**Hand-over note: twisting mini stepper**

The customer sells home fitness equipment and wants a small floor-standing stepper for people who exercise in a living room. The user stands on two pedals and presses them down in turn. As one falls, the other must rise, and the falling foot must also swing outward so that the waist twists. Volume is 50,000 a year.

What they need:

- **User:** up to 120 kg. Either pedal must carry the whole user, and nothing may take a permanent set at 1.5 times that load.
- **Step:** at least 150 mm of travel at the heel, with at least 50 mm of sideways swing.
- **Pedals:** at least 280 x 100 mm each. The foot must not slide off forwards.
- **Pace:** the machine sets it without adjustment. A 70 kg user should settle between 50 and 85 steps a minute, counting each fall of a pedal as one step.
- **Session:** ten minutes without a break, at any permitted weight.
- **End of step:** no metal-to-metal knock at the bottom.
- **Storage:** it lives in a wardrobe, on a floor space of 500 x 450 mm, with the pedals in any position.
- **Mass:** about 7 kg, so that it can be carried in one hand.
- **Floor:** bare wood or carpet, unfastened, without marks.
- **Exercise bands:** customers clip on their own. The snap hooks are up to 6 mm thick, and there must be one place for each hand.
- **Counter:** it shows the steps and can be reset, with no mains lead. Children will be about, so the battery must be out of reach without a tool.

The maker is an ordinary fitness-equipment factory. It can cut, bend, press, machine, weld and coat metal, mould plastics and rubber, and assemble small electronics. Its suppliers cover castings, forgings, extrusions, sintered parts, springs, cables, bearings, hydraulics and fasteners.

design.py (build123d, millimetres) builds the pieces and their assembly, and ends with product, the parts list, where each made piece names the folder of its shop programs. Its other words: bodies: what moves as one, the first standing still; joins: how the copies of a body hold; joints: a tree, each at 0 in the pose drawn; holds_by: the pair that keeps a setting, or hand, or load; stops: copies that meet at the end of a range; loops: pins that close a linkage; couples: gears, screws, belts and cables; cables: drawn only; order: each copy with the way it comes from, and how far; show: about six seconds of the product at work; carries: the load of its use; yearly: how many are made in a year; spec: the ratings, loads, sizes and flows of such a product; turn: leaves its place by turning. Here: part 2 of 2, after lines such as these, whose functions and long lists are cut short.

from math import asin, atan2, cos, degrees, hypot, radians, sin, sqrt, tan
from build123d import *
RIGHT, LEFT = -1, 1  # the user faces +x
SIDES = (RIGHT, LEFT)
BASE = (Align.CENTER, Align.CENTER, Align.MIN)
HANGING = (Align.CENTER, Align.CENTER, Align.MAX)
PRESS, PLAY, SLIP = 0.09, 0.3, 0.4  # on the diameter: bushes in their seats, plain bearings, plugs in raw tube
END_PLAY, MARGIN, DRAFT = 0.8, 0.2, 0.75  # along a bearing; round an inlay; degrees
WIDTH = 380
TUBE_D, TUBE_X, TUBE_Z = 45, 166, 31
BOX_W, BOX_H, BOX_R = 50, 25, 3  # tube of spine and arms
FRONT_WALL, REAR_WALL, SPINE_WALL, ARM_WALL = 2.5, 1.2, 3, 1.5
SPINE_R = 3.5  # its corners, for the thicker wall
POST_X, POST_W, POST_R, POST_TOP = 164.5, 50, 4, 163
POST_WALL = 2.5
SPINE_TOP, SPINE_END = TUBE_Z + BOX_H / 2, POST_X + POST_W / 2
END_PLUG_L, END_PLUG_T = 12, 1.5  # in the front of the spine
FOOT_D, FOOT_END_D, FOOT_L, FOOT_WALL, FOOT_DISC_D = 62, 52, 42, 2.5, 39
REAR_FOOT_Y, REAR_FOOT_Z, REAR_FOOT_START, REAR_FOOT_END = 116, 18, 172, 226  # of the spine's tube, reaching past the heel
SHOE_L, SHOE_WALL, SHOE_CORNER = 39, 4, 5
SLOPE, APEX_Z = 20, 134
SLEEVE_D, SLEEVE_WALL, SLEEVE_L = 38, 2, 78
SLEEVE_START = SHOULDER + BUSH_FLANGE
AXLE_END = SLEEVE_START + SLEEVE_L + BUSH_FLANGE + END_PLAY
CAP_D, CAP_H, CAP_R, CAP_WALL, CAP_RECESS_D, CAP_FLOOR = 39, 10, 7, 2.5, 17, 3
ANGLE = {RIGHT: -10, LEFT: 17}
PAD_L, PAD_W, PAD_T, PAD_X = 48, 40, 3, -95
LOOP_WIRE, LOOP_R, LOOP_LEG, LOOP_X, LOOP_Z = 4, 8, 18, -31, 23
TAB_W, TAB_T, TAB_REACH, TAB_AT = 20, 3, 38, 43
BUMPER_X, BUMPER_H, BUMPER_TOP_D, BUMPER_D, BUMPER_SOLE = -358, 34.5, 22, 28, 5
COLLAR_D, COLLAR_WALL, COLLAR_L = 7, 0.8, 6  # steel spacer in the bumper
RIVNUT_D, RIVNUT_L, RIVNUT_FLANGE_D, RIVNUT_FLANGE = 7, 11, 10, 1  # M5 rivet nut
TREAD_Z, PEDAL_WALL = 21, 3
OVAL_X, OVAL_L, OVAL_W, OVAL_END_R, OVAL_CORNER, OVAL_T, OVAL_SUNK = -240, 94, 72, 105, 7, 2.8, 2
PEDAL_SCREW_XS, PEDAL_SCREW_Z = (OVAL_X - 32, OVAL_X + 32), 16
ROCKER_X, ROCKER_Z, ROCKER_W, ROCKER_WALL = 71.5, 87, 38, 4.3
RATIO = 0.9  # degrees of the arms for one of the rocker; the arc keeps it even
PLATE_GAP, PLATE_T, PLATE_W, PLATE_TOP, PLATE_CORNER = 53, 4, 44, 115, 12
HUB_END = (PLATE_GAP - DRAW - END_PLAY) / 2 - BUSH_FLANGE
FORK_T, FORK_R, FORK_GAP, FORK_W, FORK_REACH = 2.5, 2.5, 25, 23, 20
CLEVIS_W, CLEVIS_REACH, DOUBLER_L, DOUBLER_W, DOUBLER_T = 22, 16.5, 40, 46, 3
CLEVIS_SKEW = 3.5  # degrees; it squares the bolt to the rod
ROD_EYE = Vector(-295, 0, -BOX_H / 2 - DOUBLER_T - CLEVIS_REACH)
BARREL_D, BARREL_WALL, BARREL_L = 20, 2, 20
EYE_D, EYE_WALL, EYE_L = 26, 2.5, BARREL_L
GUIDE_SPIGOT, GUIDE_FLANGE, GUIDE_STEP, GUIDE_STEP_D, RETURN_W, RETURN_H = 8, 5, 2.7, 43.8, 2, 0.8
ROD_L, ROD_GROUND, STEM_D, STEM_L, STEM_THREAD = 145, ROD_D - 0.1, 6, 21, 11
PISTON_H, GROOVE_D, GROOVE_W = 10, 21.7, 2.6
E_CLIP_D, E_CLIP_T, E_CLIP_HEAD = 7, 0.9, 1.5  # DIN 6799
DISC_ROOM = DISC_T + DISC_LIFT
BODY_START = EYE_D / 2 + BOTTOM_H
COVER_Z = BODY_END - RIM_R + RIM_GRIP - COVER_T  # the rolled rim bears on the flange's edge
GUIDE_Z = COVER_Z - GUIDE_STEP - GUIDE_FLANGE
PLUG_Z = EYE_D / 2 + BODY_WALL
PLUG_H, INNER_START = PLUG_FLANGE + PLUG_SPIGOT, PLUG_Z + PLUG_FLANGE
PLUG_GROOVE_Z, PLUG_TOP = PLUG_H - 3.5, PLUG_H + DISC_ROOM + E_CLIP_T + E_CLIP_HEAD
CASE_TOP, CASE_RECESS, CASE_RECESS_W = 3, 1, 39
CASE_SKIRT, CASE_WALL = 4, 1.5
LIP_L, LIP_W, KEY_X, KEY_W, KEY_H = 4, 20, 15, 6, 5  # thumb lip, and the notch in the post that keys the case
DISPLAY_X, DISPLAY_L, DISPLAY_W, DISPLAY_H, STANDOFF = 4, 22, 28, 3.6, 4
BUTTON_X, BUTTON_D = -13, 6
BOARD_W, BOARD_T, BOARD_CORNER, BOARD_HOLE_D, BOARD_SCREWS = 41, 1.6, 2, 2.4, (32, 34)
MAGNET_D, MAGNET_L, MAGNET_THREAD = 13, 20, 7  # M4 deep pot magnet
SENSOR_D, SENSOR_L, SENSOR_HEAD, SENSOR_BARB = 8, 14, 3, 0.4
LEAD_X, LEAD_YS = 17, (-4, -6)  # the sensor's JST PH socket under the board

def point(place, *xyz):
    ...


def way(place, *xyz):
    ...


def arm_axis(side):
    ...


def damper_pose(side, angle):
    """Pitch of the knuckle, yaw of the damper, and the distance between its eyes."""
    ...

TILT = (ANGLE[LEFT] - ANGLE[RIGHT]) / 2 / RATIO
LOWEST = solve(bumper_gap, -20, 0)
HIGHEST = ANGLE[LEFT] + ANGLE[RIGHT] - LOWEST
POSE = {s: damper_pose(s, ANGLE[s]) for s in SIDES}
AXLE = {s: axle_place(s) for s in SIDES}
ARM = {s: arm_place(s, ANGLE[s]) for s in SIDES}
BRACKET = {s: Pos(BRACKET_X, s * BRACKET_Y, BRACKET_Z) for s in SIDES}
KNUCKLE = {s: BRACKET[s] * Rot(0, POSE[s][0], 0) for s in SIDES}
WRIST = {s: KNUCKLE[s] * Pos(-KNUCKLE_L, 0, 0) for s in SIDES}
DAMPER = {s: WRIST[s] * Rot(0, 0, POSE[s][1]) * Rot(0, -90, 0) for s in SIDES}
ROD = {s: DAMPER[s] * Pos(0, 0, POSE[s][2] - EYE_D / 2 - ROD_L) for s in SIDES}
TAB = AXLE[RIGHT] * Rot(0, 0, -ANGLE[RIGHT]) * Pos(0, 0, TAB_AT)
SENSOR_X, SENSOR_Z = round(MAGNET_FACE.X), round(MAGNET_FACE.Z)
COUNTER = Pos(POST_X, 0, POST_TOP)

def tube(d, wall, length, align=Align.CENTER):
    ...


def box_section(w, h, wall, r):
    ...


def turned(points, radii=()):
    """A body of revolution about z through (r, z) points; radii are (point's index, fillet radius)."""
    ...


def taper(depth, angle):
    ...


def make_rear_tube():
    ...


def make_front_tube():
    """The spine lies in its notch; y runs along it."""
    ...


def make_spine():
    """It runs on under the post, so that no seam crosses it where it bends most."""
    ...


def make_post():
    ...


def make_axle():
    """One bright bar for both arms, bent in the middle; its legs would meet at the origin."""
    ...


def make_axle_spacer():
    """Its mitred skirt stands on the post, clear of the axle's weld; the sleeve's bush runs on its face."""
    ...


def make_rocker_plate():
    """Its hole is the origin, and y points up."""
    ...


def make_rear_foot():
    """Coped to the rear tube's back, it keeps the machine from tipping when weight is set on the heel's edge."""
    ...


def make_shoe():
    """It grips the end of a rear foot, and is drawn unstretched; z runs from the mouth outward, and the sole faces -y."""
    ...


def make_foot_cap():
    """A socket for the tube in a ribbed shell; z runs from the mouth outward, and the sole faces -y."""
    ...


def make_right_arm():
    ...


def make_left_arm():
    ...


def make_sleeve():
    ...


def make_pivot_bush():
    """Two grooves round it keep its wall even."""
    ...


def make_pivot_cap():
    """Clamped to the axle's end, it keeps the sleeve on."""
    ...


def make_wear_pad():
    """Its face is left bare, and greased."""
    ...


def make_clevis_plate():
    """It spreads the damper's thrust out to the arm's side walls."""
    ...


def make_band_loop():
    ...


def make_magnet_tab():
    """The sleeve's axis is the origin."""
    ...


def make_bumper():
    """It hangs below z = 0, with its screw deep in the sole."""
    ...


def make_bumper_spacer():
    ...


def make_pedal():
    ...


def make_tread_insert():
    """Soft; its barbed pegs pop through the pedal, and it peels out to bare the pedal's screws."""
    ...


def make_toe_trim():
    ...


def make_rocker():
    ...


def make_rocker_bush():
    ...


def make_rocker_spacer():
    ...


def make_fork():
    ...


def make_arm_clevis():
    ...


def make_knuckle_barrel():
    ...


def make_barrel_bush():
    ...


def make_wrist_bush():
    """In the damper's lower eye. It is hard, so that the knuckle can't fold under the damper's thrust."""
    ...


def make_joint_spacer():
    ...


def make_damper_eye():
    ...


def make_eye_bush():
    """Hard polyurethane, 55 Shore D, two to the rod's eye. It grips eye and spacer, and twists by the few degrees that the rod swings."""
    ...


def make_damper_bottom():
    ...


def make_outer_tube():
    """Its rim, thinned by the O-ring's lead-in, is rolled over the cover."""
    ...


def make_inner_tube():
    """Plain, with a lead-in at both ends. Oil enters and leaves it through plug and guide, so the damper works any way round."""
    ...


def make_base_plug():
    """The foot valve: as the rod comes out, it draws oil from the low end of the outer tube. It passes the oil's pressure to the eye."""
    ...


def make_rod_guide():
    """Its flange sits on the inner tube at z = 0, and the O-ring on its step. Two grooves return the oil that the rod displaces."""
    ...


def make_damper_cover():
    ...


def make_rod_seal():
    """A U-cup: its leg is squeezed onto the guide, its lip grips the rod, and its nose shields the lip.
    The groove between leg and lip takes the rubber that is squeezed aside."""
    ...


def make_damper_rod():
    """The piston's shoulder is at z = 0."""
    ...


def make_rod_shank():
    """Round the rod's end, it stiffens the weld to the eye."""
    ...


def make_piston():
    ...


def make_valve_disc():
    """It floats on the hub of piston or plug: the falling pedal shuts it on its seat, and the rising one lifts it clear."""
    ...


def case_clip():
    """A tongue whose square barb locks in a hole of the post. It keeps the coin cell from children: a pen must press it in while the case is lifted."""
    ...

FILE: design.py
def make_counter_case():
    plug = POST_W - 2 * POST_WALL - SLIP
    with BuildPart() as case:
        with BuildSketch():
            RectangleRounded(POST_W, POST_W, POST_R)
            with Locations((POST_W / 2, 0)):
                RectangleRounded(2 * LIP_L, LIP_W, LIP_L - 1)
        extrude(amount=CASE_TOP, taper=3)
        fillet(case.edges().group_by(Axis.Z)[-1], 1)
        with BuildSketch():
            add(box_section(plug, plug, CASE_WALL, CASE_WALL + 1))
        extrude(amount=-CASE_SKIRT, taper=1)
        with BuildSketch():
            with Locations((KEY_X, CASE_WALL - plug / 2)):
                Rectangle(KEY_W - 1.2, CASE_WALL + POST_WALL - 0.3, align=(Align.CENTER, Align.MAX))
        extrude(amount=1.5 - KEY_H, taper=1)
        add([case_clip(), case_clip().rotate(Axis.Z, 180)])
        with BuildSketch(Plane.XY.offset(CASE_TOP - CASE_RECESS)):
            RectangleRounded(CASE_RECESS_W, CASE_RECESS_W, 2)
        extrude(amount=CASE_RECESS, taper=-20, mode=Mode.SUBTRACT)
        with BuildSketch():
            with Locations((DISPLAY_X, 0)):
                RectangleRounded(DISPLAY_L - 3, DISPLAY_W - 3, 1)
            with Locations((BUTTON_X, 0)):
                Circle(BUTTON_D / 2 + 0.3)
        extrude(amount=CASE_TOP, taper=-3, mode=Mode.SUBTRACT)
        with GridLocations(*BOARD_SCREWS, 2, 2):
            Cone(2.2, 2.3, STANDOFF, align=HANGING)
        with Locations((0, 0, 0.9)), GridLocations(*BOARD_SCREWS, 2, 2):
            Cone(0.85, 0.85 - taper(STANDOFF, DRAFT), STANDOFF + 1, align=HANGING, mode=Mode.SUBTRACT)
    return case.part


def make_counter_board():
    with BuildPart() as board:
        with BuildSketch():
            RectangleRounded(BOARD_W, BOARD_W, BOARD_CORNER)
            with GridLocations(*BOARD_SCREWS, 2, 2):
                Circle(BOARD_HOLE_D / 2, mode=Mode.SUBTRACT)
        extrude(amount=BOARD_T)
    return board.part

# ---------------------------------------------------------------- bought parts

def make_end_plug():
    with BuildPart() as plug:
        with BuildSketch():
            RectangleRounded(BOX_W, BOX_H, SPINE_R)
        extrude(amount=END_PLUG_T)
        with BuildSketch():
            add(box_section(BOX_W - 2 * SPINE_WALL, BOX_H - 2 * SPINE_WALL, END_PLUG_T, BOX_R - 1))
        extrude(amount=-END_PLUG_L)
    return plug.part


def make_display():
    return Box(DISPLAY_L, DISPLAY_W, DISPLAY_H, align=BASE)


def make_button():
    with BuildPart() as button:
        Box(6, 6, 3.5, align=BASE)
        Cylinder(BUTTON_D / 2 - 0.2, STANDOFF + CASE_TOP, align=BASE)
    return button.part


def make_sensor():
    """Two barbed fingers beside the capsule catch behind the post's wall."""
    r, head, capsule, catch = (SENSOR_D - 0.1) / 2, SENSOR_D / 2 + 2, 2.4, -POST_WALL - 0.1
    with BuildPart() as sensor:
        add(turned([(r, 0), (r, catch), (r + SENSOR_BARB, catch), (r - 0.3, catch - 3), (r - 0.9, catch - 3), (r - 0.9, 0)]))
        Box(SENSOR_D / 2, 2 * SENSOR_D, 2 * SENSOR_L, mode=Mode.INTERSECT)
        add(turned([(0, -SENSOR_L), (capsule, -SENSOR_L), (capsule, 0), (head, 0), (head, SENSOR_HEAD), (0, SENSOR_HEAD)], [(4, 1)]))
    return sensor.part


def make_magnet():
    return turned([(2, 0), (MAGNET_D / 2, 0), (MAGNET_D / 2, -MAGNET_L), (0, -MAGNET_L), (0, -MAGNET_THREAD), (2, -MAGNET_THREAD)])


def make_rivet_nut():
    r, flange = RIVNUT_D / 2, RIVNUT_FLANGE_D / 2
    return turned([(2.5, -RIVNUT_L), (r, -RIVNUT_L), (r, 0), (flange, 0), (flange, RIVNUT_FLANGE), (2.5, RIVNUT_FLANGE)])


def screw(d, length, head_d, head_h, key, dome=True):
    with BuildPart() as part:
        with BuildSketch(Plane.XZ):
            with BuildLine():
                rim, flat = ((head_d / 2, 0.15 * head_h), 0.2 * head_d) if dome else ((head_d / 2, 0.9 * head_h), 0.44 * head_d)
                Polyline((flat, head_h), (0, head_h), (0, -length), (d / 2, -length), (d / 2, 0), (head_d / 2, 0), rim)
                RadiusArc((flat, head_h), rim, 0.5 * head_d)
            make_face()
        revolve(axis=Axis.Z)
        with BuildSketch(Plane.XY.offset(head_h)):
            RegularPolygon(key / 2, 6, major_radius=False)
        extrude(amount=-0.55 * head_h, mode=Mode.SUBTRACT)
    return part.part


def locknut(d, flats, hex_h, height):
    with BuildPart() as nut:
        with BuildSketch():
            RegularPolygon(flats / 2, 6, major_radius=False)
        extrude(amount=hex_h)
        with Locations((0, 0, hex_h)):
            Cone(0.47 * flats, 0.4 * flats, height - hex_h, align=BASE)
        Hole(d / 2)
    return nut.part


def washer(bore, d, thickness):
    return tube(d, (d - bore) / 2, thickness, Align.MIN)


def e_clip():
    with BuildPart() as clip:
        add(washer(E_CLIP_D, 2 * E_CLIP_D, E_CLIP_T))
        Box(E_CLIP_D, 0.8 * E_CLIP_D, 4 * E_CLIP_T, align=(Align.MIN, Align.CENTER, Align.CENTER), mode=Mode.SUBTRACT)
    return clip.part


def o_ring(bore, cord):
    return Torus((bore + cord) / 2, cord / 2)


# ---------------------------------------------------------------- assembly

FLIP = Rot(180, 0, 0)
ALONG_X = Rot(0, 90, 0)
OUTWARD = {s: Rot(-90 * s, 0, 0) for s in SIDES}  # z points away from the middle
FORK_SIDE = FORK_GAP / 2 + FORK_T
UNDER_ARM = -BOX_H / 2
ROCKER = Pos(ROCKER_X, 0, ROCKER_Z) * Rot(TILT, 0, 0)
ROCKER_BOLT = Pos(ROCKER_X, 0, ROCKER_Z) * Rot(0, -90, 0)
PLATE_SIDE = PLATE_GAP / 2 + PLATE_T
BOARD = COUNTER * Pos(0, 0, -STANDOFF - BOARD_T)
BUMPER = {s: ARM[s] * Pos(BUMPER_X, 0, UNDER_ARM) for s in SIDES}
PEDAL_NUTS = [ARM[s] * Pos(x, 0, BOX_H / 2) for s in SIDES for x in PEDAL_SCREW_XS]
CLEVIS = {s: ARM[s] * Pos(ROD_EYE) * Rot(0, 0, s * CLEVIS_SKEW) for s in SIDES}
PISTON = {s: ROD[s] * Pos(0, 0, -PISTON_H) * FLIP for s in SIDES}  # on its valve seat
FOOT_VALVE = {s: DAMPER[s] * Pos(0, 0, PLUG_Z + PLUG_H) for s in SIDES}
# The damper bolts, z toward the head: at the base, in the knuckle, under the arm
BOLTS = [*[BRACKET[s] * OUTWARD[s] for s in SIDES], *[WRIST[s] for s in SIDES], *[CLEVIS[s] * OUTWARD[s] for s in SIDES]]
EYES = [*[DAMPER[s] * ALONG_X for s in SIDES], *[ROD[s] * Pos(0, 0, ROD_L + EYE_D / 2) * Rot(90, 0, 0) for s in SIDES]]
FEET = [Plane((x, s * (WIDTH / 2 - FOOT_L), TUBE_Z), (-s, 0, 0), (0, s, 0)).location for x in (-TUBE_X, TUBE_X) for s in SIDES]
SHOES = [Plane((SHOE_L - SHOE_WALL - REAR_FOOT_END, s * REAR_FOOT_Y, REAR_FOOT_Z), (0, -1, 0), (-1, 0, 0)).location for s in SIDES]

if __name__ == "__main__":
    axle_spacer, rocker_plate, fork, foot_cap = make_axle_spacer(), make_rocker_plate(), make_fork(), make_foot_cap()
    rocker_bush, clevis_plate, shank = make_rocker_bush(), make_clevis_plate(), make_rod_shank()
    rear_foot, shoe = make_rear_foot(), make_shoe()
    sleeve, pivot_bush, pivot_cap, wear_pad = make_sleeve(), make_pivot_bush(), make_pivot_cap(), make_wear_pad()
    band_loop, arm_clevis, bumper, rivet_nut = make_band_loop(), make_arm_clevis(), make_bumper(), make_rivet_nut()
    pedal, tread_insert, toe_trim = make_pedal(), make_tread_insert(), make_toe_trim()
    barrel, barrel_bush, wrist_bush, joint_spacer = make_knuckle_barrel(), make_barrel_bush(), make_wrist_bush(), make_joint_spacer()
    eye, eye_bush, bottom, outer_tube = make_damper_eye(), make_eye_bush(), make_damper_bottom(), make_outer_tube()
    inner_tube, guide, cover, seal = make_inner_tube(), make_rod_guide(), make_damper_cover(), make_rod_seal()
    plug, rod, piston, disc = make_base_plug(), make_damper_rod(), make_piston(), make_valve_disc()
    m8_bolt, m8_nut, board_screw = screw(8, 40, 14, 4.4, 5), locknut(8, 13, 6.8, 9.2), screw(2.2, 6, 4.2, 1.8, 1.3)
    assembly = Compound(children=[
        Pos(0, 0, TUBE_Z) * make_spine(),  # Spine-1
        Pos(-TUBE_X, 0, TUBE_Z) * Rot(90, 0, 0) * make_rear_tube(),  # Rear tube-1
        Pos(TUBE_X, 0, TUBE_Z) * make_front_tube(),  # Front tube-1
        Plane.YZ.location * Pos(0, TUBE_Z, SPINE_END) * make_end_plug(),  # End plug-1
        Pos(POST_X, 0, 0) * make_post(),  # Post-1
        Pos(POST_X, 0, APEX_Z) * make_axle(),  # Axle-1
        *[AXLE[s] * axle_spacer for s in SIDES],  # Axle spacer
        *[Plane.YZ.location * Pos(0, ROCKER_Z, ROCKER_X + x) * rocker_plate for x in (-PLATE_SIDE, PLATE_GAP / 2)],  # Rocker plate
        *[BRACKET[s] * Pos(FORK_REACH, 0, 0) * Rot(0, -90, 0) * fork for s in SIDES],  # Fork
        *[place * foot_cap for place in FEET],  # Foot cap
        *[Pos(0, s * REAR_FOOT_Y, REAR_FOOT_Z) * rear_foot for s in SIDES],  # Rear foot
        *[place * shoe for place in SHOES],  # Shoe
        ROCKER * make_rocker(),  # Rocker-1
        ROCKER_BOLT * make_rocker_spacer(),  # Rocker spacer-1
        *[ROCKER_BOLT * end * Pos(0, 0, -HUB_END) * rocker_bush for end in (FLIP, Pos())],  # Rocker bush
        ROCKER_BOLT * Pos(0, 0, PLATE_SIDE) * washer(10.5, 20, 2),  # Rocker washer-1
        ROCKER_BOLT * Pos(0, 0, PLATE_SIDE + 2) * screw(10, 75, 16, 10, 8, dome=False),  # Rocker bolt-1
        ROCKER_BOLT * FLIP * Pos(0, 0, PLATE_SIDE) * locknut(10, 16, 8.4, 11.4),  # Rocker nut-1
        ARM[RIGHT] * make_right_arm(),  # Right arm-1
        ARM[LEFT] * make_left_arm(),  # Left arm-1
        *[AXLE[s] * Pos(0, 0, SLEEVE_START) * sleeve for s in SIDES],  # Sleeve
        *[AXLE[s] * Pos(0, 0, SLEEVE_START) * pivot_bush for s in SIDES],  # Pivot bush
        *[AXLE[s] * Pos(0, 0, SLEEVE_START + SLEEVE_L) * FLIP * pivot_bush for s in SIDES],  # Pivot bush
        *[AXLE[s] * Pos(0, 0, AXLE_END) * pivot_cap for s in SIDES],  # Pivot cap

        *[AXLE[s] * Pos(0, 0, AXLE_END + CAP_FLOOR) * washer(8.4, 16, 1.6) for s in SIDES],  # Pivot washer
        *[AXLE[s] * Pos(0, 0, AXLE_END + CAP_FLOOR + 1.6) * screw(8, 20, 14, 4.4, 5) for s in SIDES],  # Pivot screw
        *[ARM[s] * Pos(PAD_X, 0, UNDER_ARM - PAD_T) * wear_pad for s in SIDES],  # Wear pad
        *[ARM[s] * Pos(ROD_EYE.X, 0, UNDER_ARM - DOUBLER_T) * clevis_plate for s in SIDES],  # Clevis plate
        *[CLEVIS[s] * Pos(0, 0, CLEVIS_REACH) * FLIP * arm_clevis for s in SIDES],  # Arm clevis
        *[ARM[s] * Pos(LOOP_X, -s * (BOX_W + LOOP_WIRE) / 2, LOOP_Z) * band_loop for s in SIDES],  # Band loop
        TAB * make_magnet_tab(),  # Magnet tab-1
        TAB * Pos(0, -TAB_REACH, 0) * make_magnet(),  # Magnet-1
        TAB * Pos(0, -TAB_REACH, TAB_T) * washer(4.3, 9, 0.8),  # Magnet washer-1
        TAB * Pos(0, -TAB_REACH, TAB_T + 0.8) * screw(4, 10, 7.6, 2.2, 2.5),  # Magnet screw-1
        *[place * rivet_nut for place in PEDAL_NUTS + [BUMPER[s] * FLIP for s in SIDES]],  # Rivet nut
        *[BUMPER[s] * bumper for s in SIDES],  # Bumper
        *[BUMPER[s] * FLIP * Pos(0, 0, RIVNUT_FLANGE) * make_bumper_spacer() for s in SIDES],  # Bumper spacer
        *[BUMPER[s] * FLIP * Pos(0, 0, RIVNUT_FLANGE + COLLAR_L) * washer(5.3, 10, 1) for s in SIDES],  # Bumper washer
        *[BUMPER[s] * FLIP * Pos(0, 0, RIVNUT_FLANGE + COLLAR_L + 1) * screw(5, 20, 9.5, 2.75, 3) for s in SIDES],  # Bumper screw
        *[ARM[s] * pedal for s in SIDES],  # Pedal
        *[place * Pos(0, 0, PEDAL_SCREW_Z - BOX_H / 2) * screw(5, 16, 9.5, 2.75, 3) for place in PEDAL_NUTS],  # Pedal screw
        *[ARM[s] * tread_insert for s in SIDES],  # Tread insert
        *[ARM[s] * toe_trim for s in SIDES],  # Toe trim

        *[KNUCKLE[s] * Pos(-BARREL_D / 2, 0, 0) * Rot(0, -90, 0) * Rot(0, 0, 90) * fork for s in SIDES],  # Fork
        *[KNUCKLE[s] * OUTWARD[s] * barrel for s in SIDES],  # Knuckle barrel
        *[KNUCKLE[s] * OUTWARD[end] * Pos(0, 0, -BARREL_L / 2) * barrel_bush for s in SIDES for end in SIDES],  # Barrel bush
        *[place * joint_spacer for place in BOLTS],  # Joint spacer
        *[place * Pos(0, 0, FORK_SIDE) * m8_bolt for place in BOLTS],  # Joint bolt
        *[place * FLIP * Pos(0, 0, FORK_SIDE) * m8_nut for place in BOLTS],  # Joint nut
        *[place * eye for place in EYES],  # Damper eye
        *[WRIST[s] * end * Pos(0, 0, -EYE_L / 2) * wrist_bush for s in SIDES for end in (FLIP, Pos())],  # Wrist bush
        *[place * end * Pos(0, 0, -EYE_L / 2) * eye_bush for place in EYES[2:] for end in (FLIP, Pos())],  # Eye bush
        *[DAMPER[s] * Pos(0, 0, EYE_D / 2) * bottom for s in SIDES],  # Damper bottom
        *[DAMPER[s] * Pos(0, 0, BODY_START) * outer_tube for s in SIDES],  # Outer tube
        *[DAMPER[s] * Pos(0, 0, PLUG_Z) * plug for s in SIDES],  # Base plug
        *[DAMPER[s] * Pos(0, 0, PLUG_Z + PLUG_GROOVE_Z) * o_ring(21.5, 2) for s in SIDES],  # Plug ring
        *[DAMPER[s] * Pos(0, 0, INNER_START) * inner_tube for s in SIDES],  # Inner tube
        *[DAMPER[s] * Pos(0, 0, GUIDE_Z) * guide for s in SIDES],  # Rod guide
        *[DAMPER[s] * Pos(0, 0, COVER_Z - GUIDE_STEP / 2) * o_ring(43.5, 2) for s in SIDES],  # Guide ring
        *[DAMPER[s] * Pos(0, 0, COVER_Z) * cover for s in SIDES],  # Damper cover
        *[DAMPER[s] * Pos(0, 0, COVER_Z) * seal for s in SIDES],  # Rod seal
        *[ROD[s] * rod for s in SIDES],  # Damper rod
        *[ROD[s] * Pos(0, 0, ROD_L) * shank for s in SIDES],  # Rod shank
        *[PISTON[s] * piston for s in SIDES],  # Piston
        *[ROD[s] * Pos(0, 0, -PISTON_H / 2) * o_ring(21.5, 2) for s in SIDES],  # Piston ring
        *[seat[s] * disc for seat in (PISTON, FOOT_VALVE) for s in SIDES],  # Valve disc
        *[FOOT_VALVE[s] * Pos(0, 0, DISC_ROOM) * e_clip() for s in SIDES],  # Valve clip
        *[PISTON[s] * Pos(0, 0, DISC_ROOM) * washer(6.4, 12, 1.6) for s in SIDES],  # Piston washer
        *[PISTON[s] * Pos(0, 0, DISC_ROOM + 1.6) * locknut(6, 10, 5.2, 7) for s in SIDES],  # Piston nut
        COUNTER * make_counter_case(),  # Counter case-1
        BOARD * make_counter_board(),  # Counter board-1
        COUNTER * Pos(DISPLAY_X, 0, -STANDOFF) * make_display(),  # Display-1
        COUNTER * Pos(BUTTON_X, 0, -STANDOFF) * make_button(),  # Button-1
        *[BOARD * place * FLIP * board_screw for place in GridLocations(*BOARD_SCREWS, 2, 2)],  # Board screw
        Pos(SENSOR_X, -POST_W / 2, SENSOR_Z) * OUTWARD[RIGHT] * make_sensor(),  # Sensor-1
    ])


# ---------------------------------------------------------------- product

USER = 1180  # newtons: 120 kg
UP, DOWN, FORWARD, BACK = (0, 0, 1), (0, 0, -1), (1, 0, 0), (-1, 0, 0)
HAND = {RIGHT: "right", LEFT: "left"}
ARM_TUBE = {RIGHT: "Right arm-1", LEFT: "Left arm-1"}
BLACK, GREY = "#19191b paint", "#77777d plastic"


def one(side, name, pair=0):
    """The copy on that side; pair counts on where a piece is used in several pairs."""
    return f"{name}-{2 * pair + 1 + (side == LEFT)}"


def each(side, *names, pair=0):
    return [one(side, name, pair) for name in names]


def two(side, name):
    """Both copies on that side."""
    return [f"{name}-{k + 2 * (side == LEFT)}" for k in (1, 2)]


def made(material, finish, *names, **more):
    return {name: {"folder": name.lower().replace(" ", "_"), "material": material, "finish": finish, **more} for name in names}


def thread(male, d, pitch, start, end):
    return [{"male": male, "d": d, "pitch": pitch, "from": (0, 0, start), "to": (0, 0, end)}]


def put(copies, direction=UP, travel=60):
    return {"put": [copies] if isinstance(copies, str) else copies, "from": direction, "travel": travel}


def bolted(side, pair):
    head = way(BOLTS[2 * pair + (side == LEFT)], *UP)
    return [put(one(side, "Joint bolt", pair), head, 50), put(one(side, "Joint nut", pair), -head, 16)]


def side_bodies(s):
    bolt = ("Joint spacer", "Joint bolt", "Joint nut")
    return {
        f"{HAND[s]} arm": [ARM_TUBE[s], *each(s, "Sleeve", "Pivot bush", "Wear pad", "Clevis plate", "Arm clevis", "Band loop", "Bumper",
                                              "Bumper spacer", "Bumper washer", "Bumper screw", "Pedal", "Tread insert", "Toe trim"),
                           one(s, "Pivot bush", 1), *two(s, "Rivet nut"), *two(s, "Pedal screw"), *each(s, "Rivet nut", *bolt, pair=2),
                           *(["Magnet tab-1", "Magnet-1", "Magnet washer-1", "Magnet screw-1"] if s == RIGHT else [])],
        f"{HAND[s]} knuckle": [one(s, "Knuckle barrel"), *two(s, "Barrel bush"), *each(s, "Fork", *bolt, pair=1)],
        f"{HAND[s]} cylinder": [*each(s, "Outer tube", "Damper bottom", "Damper eye", "Base plug", "Plug ring", "Inner tube", "Rod guide",
                                      "Guide ring", "Damper cover", "Rod seal", "Valve clip"), one(s, "Valve disc", 1), *two(s, "Wrist bush")],
        f"{HAND[s]} rod": [*each(s, "Damper rod", "Rod shank", "Piston", "Piston ring", "Valve disc", "Piston washer", "Piston nut"),
                           one(s, "Damper eye", 1), *two(s, "Eye bush")],
    }


def side_joins(s):
    """MIG welds on base, arms and knuckles; the dampers' eyes are projection welded."""
    return [
        [one(s, "Fork"), "Front tube-1", "weld"],
        [one(s, "Foot cap"), "Rear tube-1", "press"], [one(s, "Foot cap", 1), "Front tube-1", "press"],
        [one(s, "Rear foot"), "Rear tube-1", "weld"], [one(s, "Shoe"), one(s, "Rear foot"), "press"],
        *[[copy, ARM_TUBE[s], "weld"] for copy in each(s, "Sleeve", "Wear pad", "Clevis plate", "Band loop")],
        [*each(s, "Arm clevis", "Clevis plate"), "weld"], [one(s, "Rocker bush"), "Rocker-1", "press"],
        *[[one(s, "Pivot bush", pair), one(s, "Sleeve"), "press"] for pair in (0, 1)],
        *[[copy, ARM_TUBE[s], "crimp"] for copy in (*two(s, "Rivet nut"), one(s, "Rivet nut", 2))],  # the bulge is not drawn
        [one(s, "Tread insert"), one(s, "Pedal"), "snap"], [one(s, "Toe trim"), one(s, "Pedal"), "glue"],
        [one(s, "Fork", 1), one(s, "Knuckle barrel"), "weld"],
        *[[copy, one(s, "Knuckle barrel"), "press"] for copy in two(s, "Barrel bush")],
        *[[copy, one(s, "Damper bottom"), "weld"] for copy in each(s, "Damper eye", "Outer tube")],
        *[[one(s, "Damper eye", 1), copy, "weld"] for copy in each(s, "Damper rod", "Rod shank")],
        *[[copy, one(s, "Damper eye"), "press"] for copy in two(s, "Wrist bush")],
        *[[copy, one(s, "Damper eye", 1), "press"] for copy in two(s, "Eye bush")],
        [one(s, "Outer tube"), one(s, "Damper cover"), "crimp"],
    ]


def side_joints(s):
    # The ranges are those of stepping. Lifted by hand, an arm rises 4 to 14 degrees more, until its damper meets the rocker or tops out
    hand, stroke = HAND[s], [damper_pose(s, angle)[2] - POSE[s][2] for angle in (LOWEST, HIGHEST)]
    return [
        {"name": f"{hand} pedal", "type": "hinge", "on": "frame", "moves": f"{hand} arm", "at": ARM[s].position, "axis": arm_axis(s),
         "range": [LOWEST - ANGLE[s], HIGHEST - ANGLE[s]]},
        {"name": f"{hand} knuckle", "type": "hinge", "on": "frame", "moves": f"{hand} knuckle", "at": BRACKET[s].position, "axis": (0, 1, 0)},
        {"name": f"{hand} damper", "type": "hinge", "on": f"{hand} knuckle", "moves": f"{hand} cylinder", "at": WRIST[s].position,
         "axis": way(WRIST[s], *UP)},
        {"name": f"{hand} rod", "type": "slide", "on": f"{hand} cylinder", "moves": f"{hand} rod", "at": point(DAMPER[s], 0, 0, GUIDE_Z),
         "axis": way(DAMPER[s], *UP), "range": stroke},
    ]


def arm_steps(s):
    hand, out, up = HAND[s], way(AXLE[s], *UP), way(ARM[s], *UP)
    weldment = [put(ARM_TUBE[s]), put(one(s, "Sleeve"), way(ARM[s], *FORWARD)), put(each(s, "Wear pad", "Clevis plate"), -up),
                put(one(s, "Arm clevis"), -up), put(one(s, "Band loop"), way(ARM[s], 0, -s, 0))]
    magnet = []
    if s == RIGHT:
        weldment += [put("Magnet tab-1", way(TAB, 0, -1, 0))]
        magnet = [put("Magnet-1", -out, 20), put("Magnet washer-1", out, 5), put("Magnet screw-1", out, 12)]
    return [
        {"group": f"{hand} arm", "steps": [
            *weldment, put(two(s, "Rivet nut"), up), put(one(s, "Rivet nut", 2), -up), put(one(s, "Pivot bush"), -out),
            put(one(s, "Pivot bush", 1), out),
            *[put(copy, -up) for copy in each(s, "Bumper", "Bumper spacer", "Bumper washer", "Bumper screw")], *magnet]},
        put(one(s, "Axle spacer"), out, 110), put(f"@{hand} arm", out, 130),
        *[put(copy, out, 30) for copy in each(s, "Pivot cap", "Pivot washer", "Pivot screw")],
    ]


def damper_steps(s):
    hand, along, pin, eye_axis = HAND[s], way(DAMPER[s], *UP), way(WRIST[s], *UP), way(DAMPER[s], 0, 1, 0)
    drop = way(CLEVIS[LEFT], 0, 1, 0).cross(Vector(0, 1, 0)).normalized()  # between the cheeks of fork and clevis, on either side
    return [
        {"group": f"{hand} rod set", "steps": [
            put(one(s, "Damper rod")), put(one(s, "Rod shank"), along), put(one(s, "Damper eye", 1), along),
            *[put(copy, -along, 150) for copy in each(s, "Damper cover", "Rod seal", "Guide ring", "Rod guide", "Piston", "Piston ring",
                                                      "Valve disc", "Piston washer", "Piston nut")]]},
        {"group": f"{hand} knuckle", "steps": [
            put(one(s, "Fork", 1)), put(one(s, "Knuckle barrel"), way(KNUCKLE[s], *FORWARD)),
            *[put(copy, (0, -end, 0), 20) for copy, end in zip(two(s, "Barrel bush"), SIDES)], put(one(s, "Joint spacer"), (0, s, 0))]},
        {"group": f"{hand} liner", "steps": [
            put(one(s, "Base plug")), put(one(s, "Plug ring"), along), put(one(s, "Valve disc", 1), along),
            put(one(s, "Valve clip"), way(DAMPER[s], *BACK), 20), put(one(s, "Inner tube"), along), put(f"@{hand} rod set", along, 170)]},
        {"group": f"{hand} damper", "steps": [
            put(one(s, "Damper bottom")), put(one(s, "Damper eye"), -along), put(one(s, "Outer tube"), along),
            put(f"@{hand} liner", along, 170),
            *[put(copy, pin * -end, 20) for copy, end in zip(two(s, "Wrist bush"), SIDES)], put(one(s, "Joint spacer", 1), pin),
            *[put(copy, eye_axis * end, 20) for copy, end in zip(two(s, "Eye bush"), SIDES)], put(one(s, "Joint spacer", 2), way(CLEVIS[s], 0, s, 0)),
            put(f"@{hand} knuckle", way(KNUCKLE[s], *FORWARD)), *bolted(s, 1)]},
        {"put": [f"@{hand} damper"], "path": [drop * 35, (0, 200 * s, 0)]}, *bolted(s, 0), *bolted(s, 2),
    ]


def pedal_steps(s):
    up = way(ARM[s], *UP)
    return [put(one(s, "Pedal"), up), put(two(s, "Pedal screw"), up), put(one(s, "Tread insert"), up),
            put(one(s, "Toe trim"), way(ARM[s], *FORWARD), 10)]


DOWN_AT = {s: s * (LOWEST - ANGLE[s]) / RATIO for s in SIDES}  # the rocker, when that pedal is down
product = {
    "name": "Twisting mini stepper",
    "yearly": 50000,
    "pieces": {
        **made("structural steel S355", BLACK, "Spine", "Rear tube", "Rear foot", "Front tube", "Post", "Axle", "Fork", "Right arm", "Left arm", "Wear pad",
               "Clevis plate"),
        **made("mild steel S235", BLACK, "Rocker plate", "Sleeve", "Arm clevis", "Band loop", "Magnet tab", "Knuckle barrel", "Damper eye",
               "Rod shank"),
        **made("mild steel S235", BLACK, "Outer tube", set=True),
        **made("mild steel S235", "zinc steel", "Rocker spacer", "Joint spacer", "Bumper spacer"),
        **made("mild steel S235", "steel", "Inner tube"),
        **made("steel DC01", BLACK, "Damper bottom", "Damper cover"),
        **made("structural steel S355", "chrome", "Damper rod"),
        **made("sintered steel", "blackened steel", "Base plug", "Rod guide", "Piston"),
        **made("spring steel", "steel", "Valve disc", flexible=True),
        **made("aluminium A380", BLACK, "Pivot cap"),
        **made("ABS", "#29292b plastic", "Pedal", "Counter case"),
        **made("ABS", GREY, "Toe trim"),
        **made("TPE", GREY, "Foot cap", "Shoe", "Tread insert"),
        **made("PA6-GF30", "#1c1c1f plastic", "Rocker"),
        **made("acetal (POM)", "#1c1c1f plastic", "Pivot bush", "Rocker bush", "Barrel bush", "Wrist bush"),
        **made("PA6", "#1c1c1f plastic", "Axle spacer"),
        **made("TPU", "#1c1c1f plastic", "Eye bush"),
        **made("rubber NR", "black rubber", "Bumper"),
        **made("rubber NBR", "black rubber", "Rod seal"),
        **made("FR4", "green", "Counter board"),
        "Rocker bolt": {"bought": "ISO4762 M10x75", "finish": "blackened steel"},
        "Rocker washer": {"bought": "ISO7089 M10"},
        "Rocker nut": {"bought": "ISO7040 M10"},
        # Pivot, pedal, bumper and magnet screws have a locking patch, which their names leave out
        "Pivot screw": {"bought": "ISO7380 M8x20", "finish": "zinc steel"},
        "Pivot washer": {"bought": "ISO7089 M8"},
        "Joint bolt": {"bought": "ISO7380 M8x40", "finish": "zinc steel"},
        "Joint nut": {"bought": "ISO7040 M8"},
        "Pedal screw": {"bought": "ISO7380 M5x16", "finish": "zinc steel"},
        "Bumper screw": {"bought": "ISO7380 M5x20", "finish": "zinc steel"},
        "Bumper washer": {"bought": "ISO7089 M5"},
        "Magnet screw": {"bought": "ISO7380 M4x10", "finish": "zinc steel"},
        "Magnet washer": {"bought": "ISO7089 M4"},
        "Piston washer": {"bought": "ISO7089 M6"},
        "Piston nut": {"bought": "ISO7040 M6"},
        "Valve clip": {"bought": "DIN6799 7"},
        "Board screw": {"bought": "TAPPING 2.2x6"},
        "Guide ring": {"bought": "ORING 43.5x2", "material": "rubber NBR"},
        "Piston ring": {"bought": "ORING 21.5x2", "material": "rubber NBR"},
        "Plug ring": {"bought": "ORING 21.5x2", "material": "rubber NBR"},
        "Rivet nut": {"bought": "blind rivet nut M5, flat head", "material": "steel", "finish": "zinc steel", "grams": 2,
                      "threads": thread(False, 5, 0.8, -RIVNUT_L, -4)},
        "End plug": {"bought": "ribbed plug for tube 50 x 25 x 3", "material": "LDPE", "finish": "black plastic", "grams": 4},
        "Magnet": {"bought": "deep pot magnet 13 x 20, tapped M4", "material": "steel", "finish": "blackened steel", "grams": 20,
                   "threads": thread(False, 4, 0.7, -MAGNET_THREAD, 0)},
        "Sensor": {"bought": "snap-in reed sensor 8 mm, 10 W, with lead and JST PH plug", "material": "PA6", "finish": "black plastic", "grams": 3},
        "Display": {"bought": "four-digit LCD module 22 x 28 with pins, I2C, 3 V", "material": "glass", "finish": "#70786c plastic", "grams": 5},
        "Button": {"bought": "tactile switch 6 x 6 with round cap, 12 V 50 mA", "material": "PA6", "finish": "#c8c8c8 plastic", "grams": 1},
    },
    "bodies": {"frame": ["Spine-1"], "rocker": ["Rocker-1", "Rocker bush-1", "Rocker bush-2"], **side_bodies(RIGHT), **side_bodies(LEFT)},
    "joins": [
        *[[copy, "Spine-1", "weld"] for copy in ("Rear tube-1", "Front tube-1", "Post-1", "Rocker plate-1", "Rocker plate-2")],
        ["Front tube-1", "Post-1", "weld"], ["Axle-1", "Post-1", "weld"], ["Magnet tab-1", "Sleeve-1", "weld"], ["End plug-1", "Spine-1", "press"],
        ["Sensor-1", "Post-1", "snap"], ["Counter case-1", "Post-1", "snap"],
        ["Display-1", "Counter board-1", "solder"], ["Button-1", "Counter board-1", "solder"],  # their pins are not drawn
        *side_joins(RIGHT), *side_joins(LEFT),
    ],
    "joints": [
        *side_joints(RIGHT), *side_joints(LEFT),
        {"name": "rocker", "type": "hinge", "on": "frame", "moves": "rocker", "at": ROCKER.position, "axis": FORWARD,
         "range": [DOWN_AT[LEFT], DOWN_AT[RIGHT]], "holds_by": "load"},
    ],
    "loops": [{"between": [f"{HAND[s]} rod", f"{HAND[s]} arm"], "type": "ball", "at": point(ARM[s], ROD_EYE), "axis": way(CLEVIS[s], 0, 1, 0)}
              for s in SIDES],
    # No gears: each arm's pad rides on an end of the rocker, which can only push, and weight keeps them together
    "couples": [{"follows": f"{HAND[s]} pedal", "drive": "rocker", "ratio": s * RATIO, "between": [one(s, "Wear pad"), "Rocker-1"]} for s in SIDES],
    "stops": [{"joint": "rocker", "at": DOWN_AT[s], "between": [one(s, "Bumper"), "Rear tube-1"]} for s in SIDES],
    # Weldments are coated before anything else is fitted; each damper is filled before its liner goes in, then closed, painted and
    # tried for force and leaks; pivots, pads and the rocker's ends are greased. None of these is a step
    "order": [
        put("Spine-1"), put("Rear tube-1", BACK), put("Post-1"), put("Front tube-1", DOWN),  # this tube covers the post's side seams
        {**put("Axle-1", (0, LEFT, 0), 160), "turn": {"at": (POST_X, -5.3, 225), "axis": FORWARD, "angle": SLOPE}},  # threaded through both slots
        put(["Rocker plate-1", "Rocker plate-2"]), put(["Fork-1", "Fork-2"], BACK),
        put(["Rear foot-1", "Rear foot-2"], BACK),
        *[put([one(s, "Foot cap"), one(s, "Foot cap", 1)], (0, s, 0)) for s in SIDES], put("End plug-1", FORWARD, 20),
        put(["Shoe-1", "Shoe-2"], BACK),
        {"group": "rocker", "steps": [put("Rocker-1"), put("Rocker bush-1", BACK), put("Rocker bush-2", FORWARD), put("Rocker spacer-1", BACK)]},
        put("@rocker", UP, 100),
        put("Rocker washer-1", BACK, 10), put("Rocker bolt-1", BACK, 80), put("Rocker nut-1", FORWARD, 14),
        put("Sensor-1", (0, RIGHT, 0), 20),
        *arm_steps(RIGHT), *arm_steps(LEFT), *damper_steps(RIGHT), *damper_steps(LEFT), *pedal_steps(RIGHT), *pedal_steps(LEFT),
        {"group": "circuit", "steps": [put("Counter board-1"), put(["Display-1", "Button-1"])]},
        {"group": "counter", "steps": [put("Counter case-1"), put("@circuit", DOWN), put([f"Board screw-{k}" for k in (1, 2, 3, 4)], DOWN)]},
        put("@counter"),
    ],
    "show": [{"move": {"rocker": tilt}, "seconds": 1.5} for tilt in (DOWN_AT[LEFT], DOWN_AT[RIGHT], DOWN_AT[LEFT], 0)],

    # The sensor's leads hang in a loop in the post and end in a plug, so that the counter comes off for a new cell.
    "cables": [{"d": 1, "finish": "black rubber", "through": [
        ["frame", (SENSOR_X + dx, SENSOR_L - POST_W / 2, SENSOR_Z), (0, 1, 0)], ["frame", (POST_X + 2 * dx, 12, SENSOR_Z - 25), DOWN],
        ["frame", (POST_X + 8, y + 8, SPINE_TOP + 10), FORWARD], ["frame", (POST_X + LEAD_X, y, SENSOR_Z), UP],
        ["frame", point(BOARD, LEAD_X, y, -6), UP]]} for dx, y in zip((-1, 1), LEAD_YS)],
    "carries": [{"on": ["Pedal-1"], "newtons": USER}],
    "spec": {"size": [427, WIDTH, None], "grams": 9100, "volts": 3,  # dry
             "loads": [{"on": one(s, "Pedal"), "newtons": USER, "way": DOWN, "at": point(ARM[s], OVAL_X, 0, TREAD_Z)} for s in SIDES]},
}
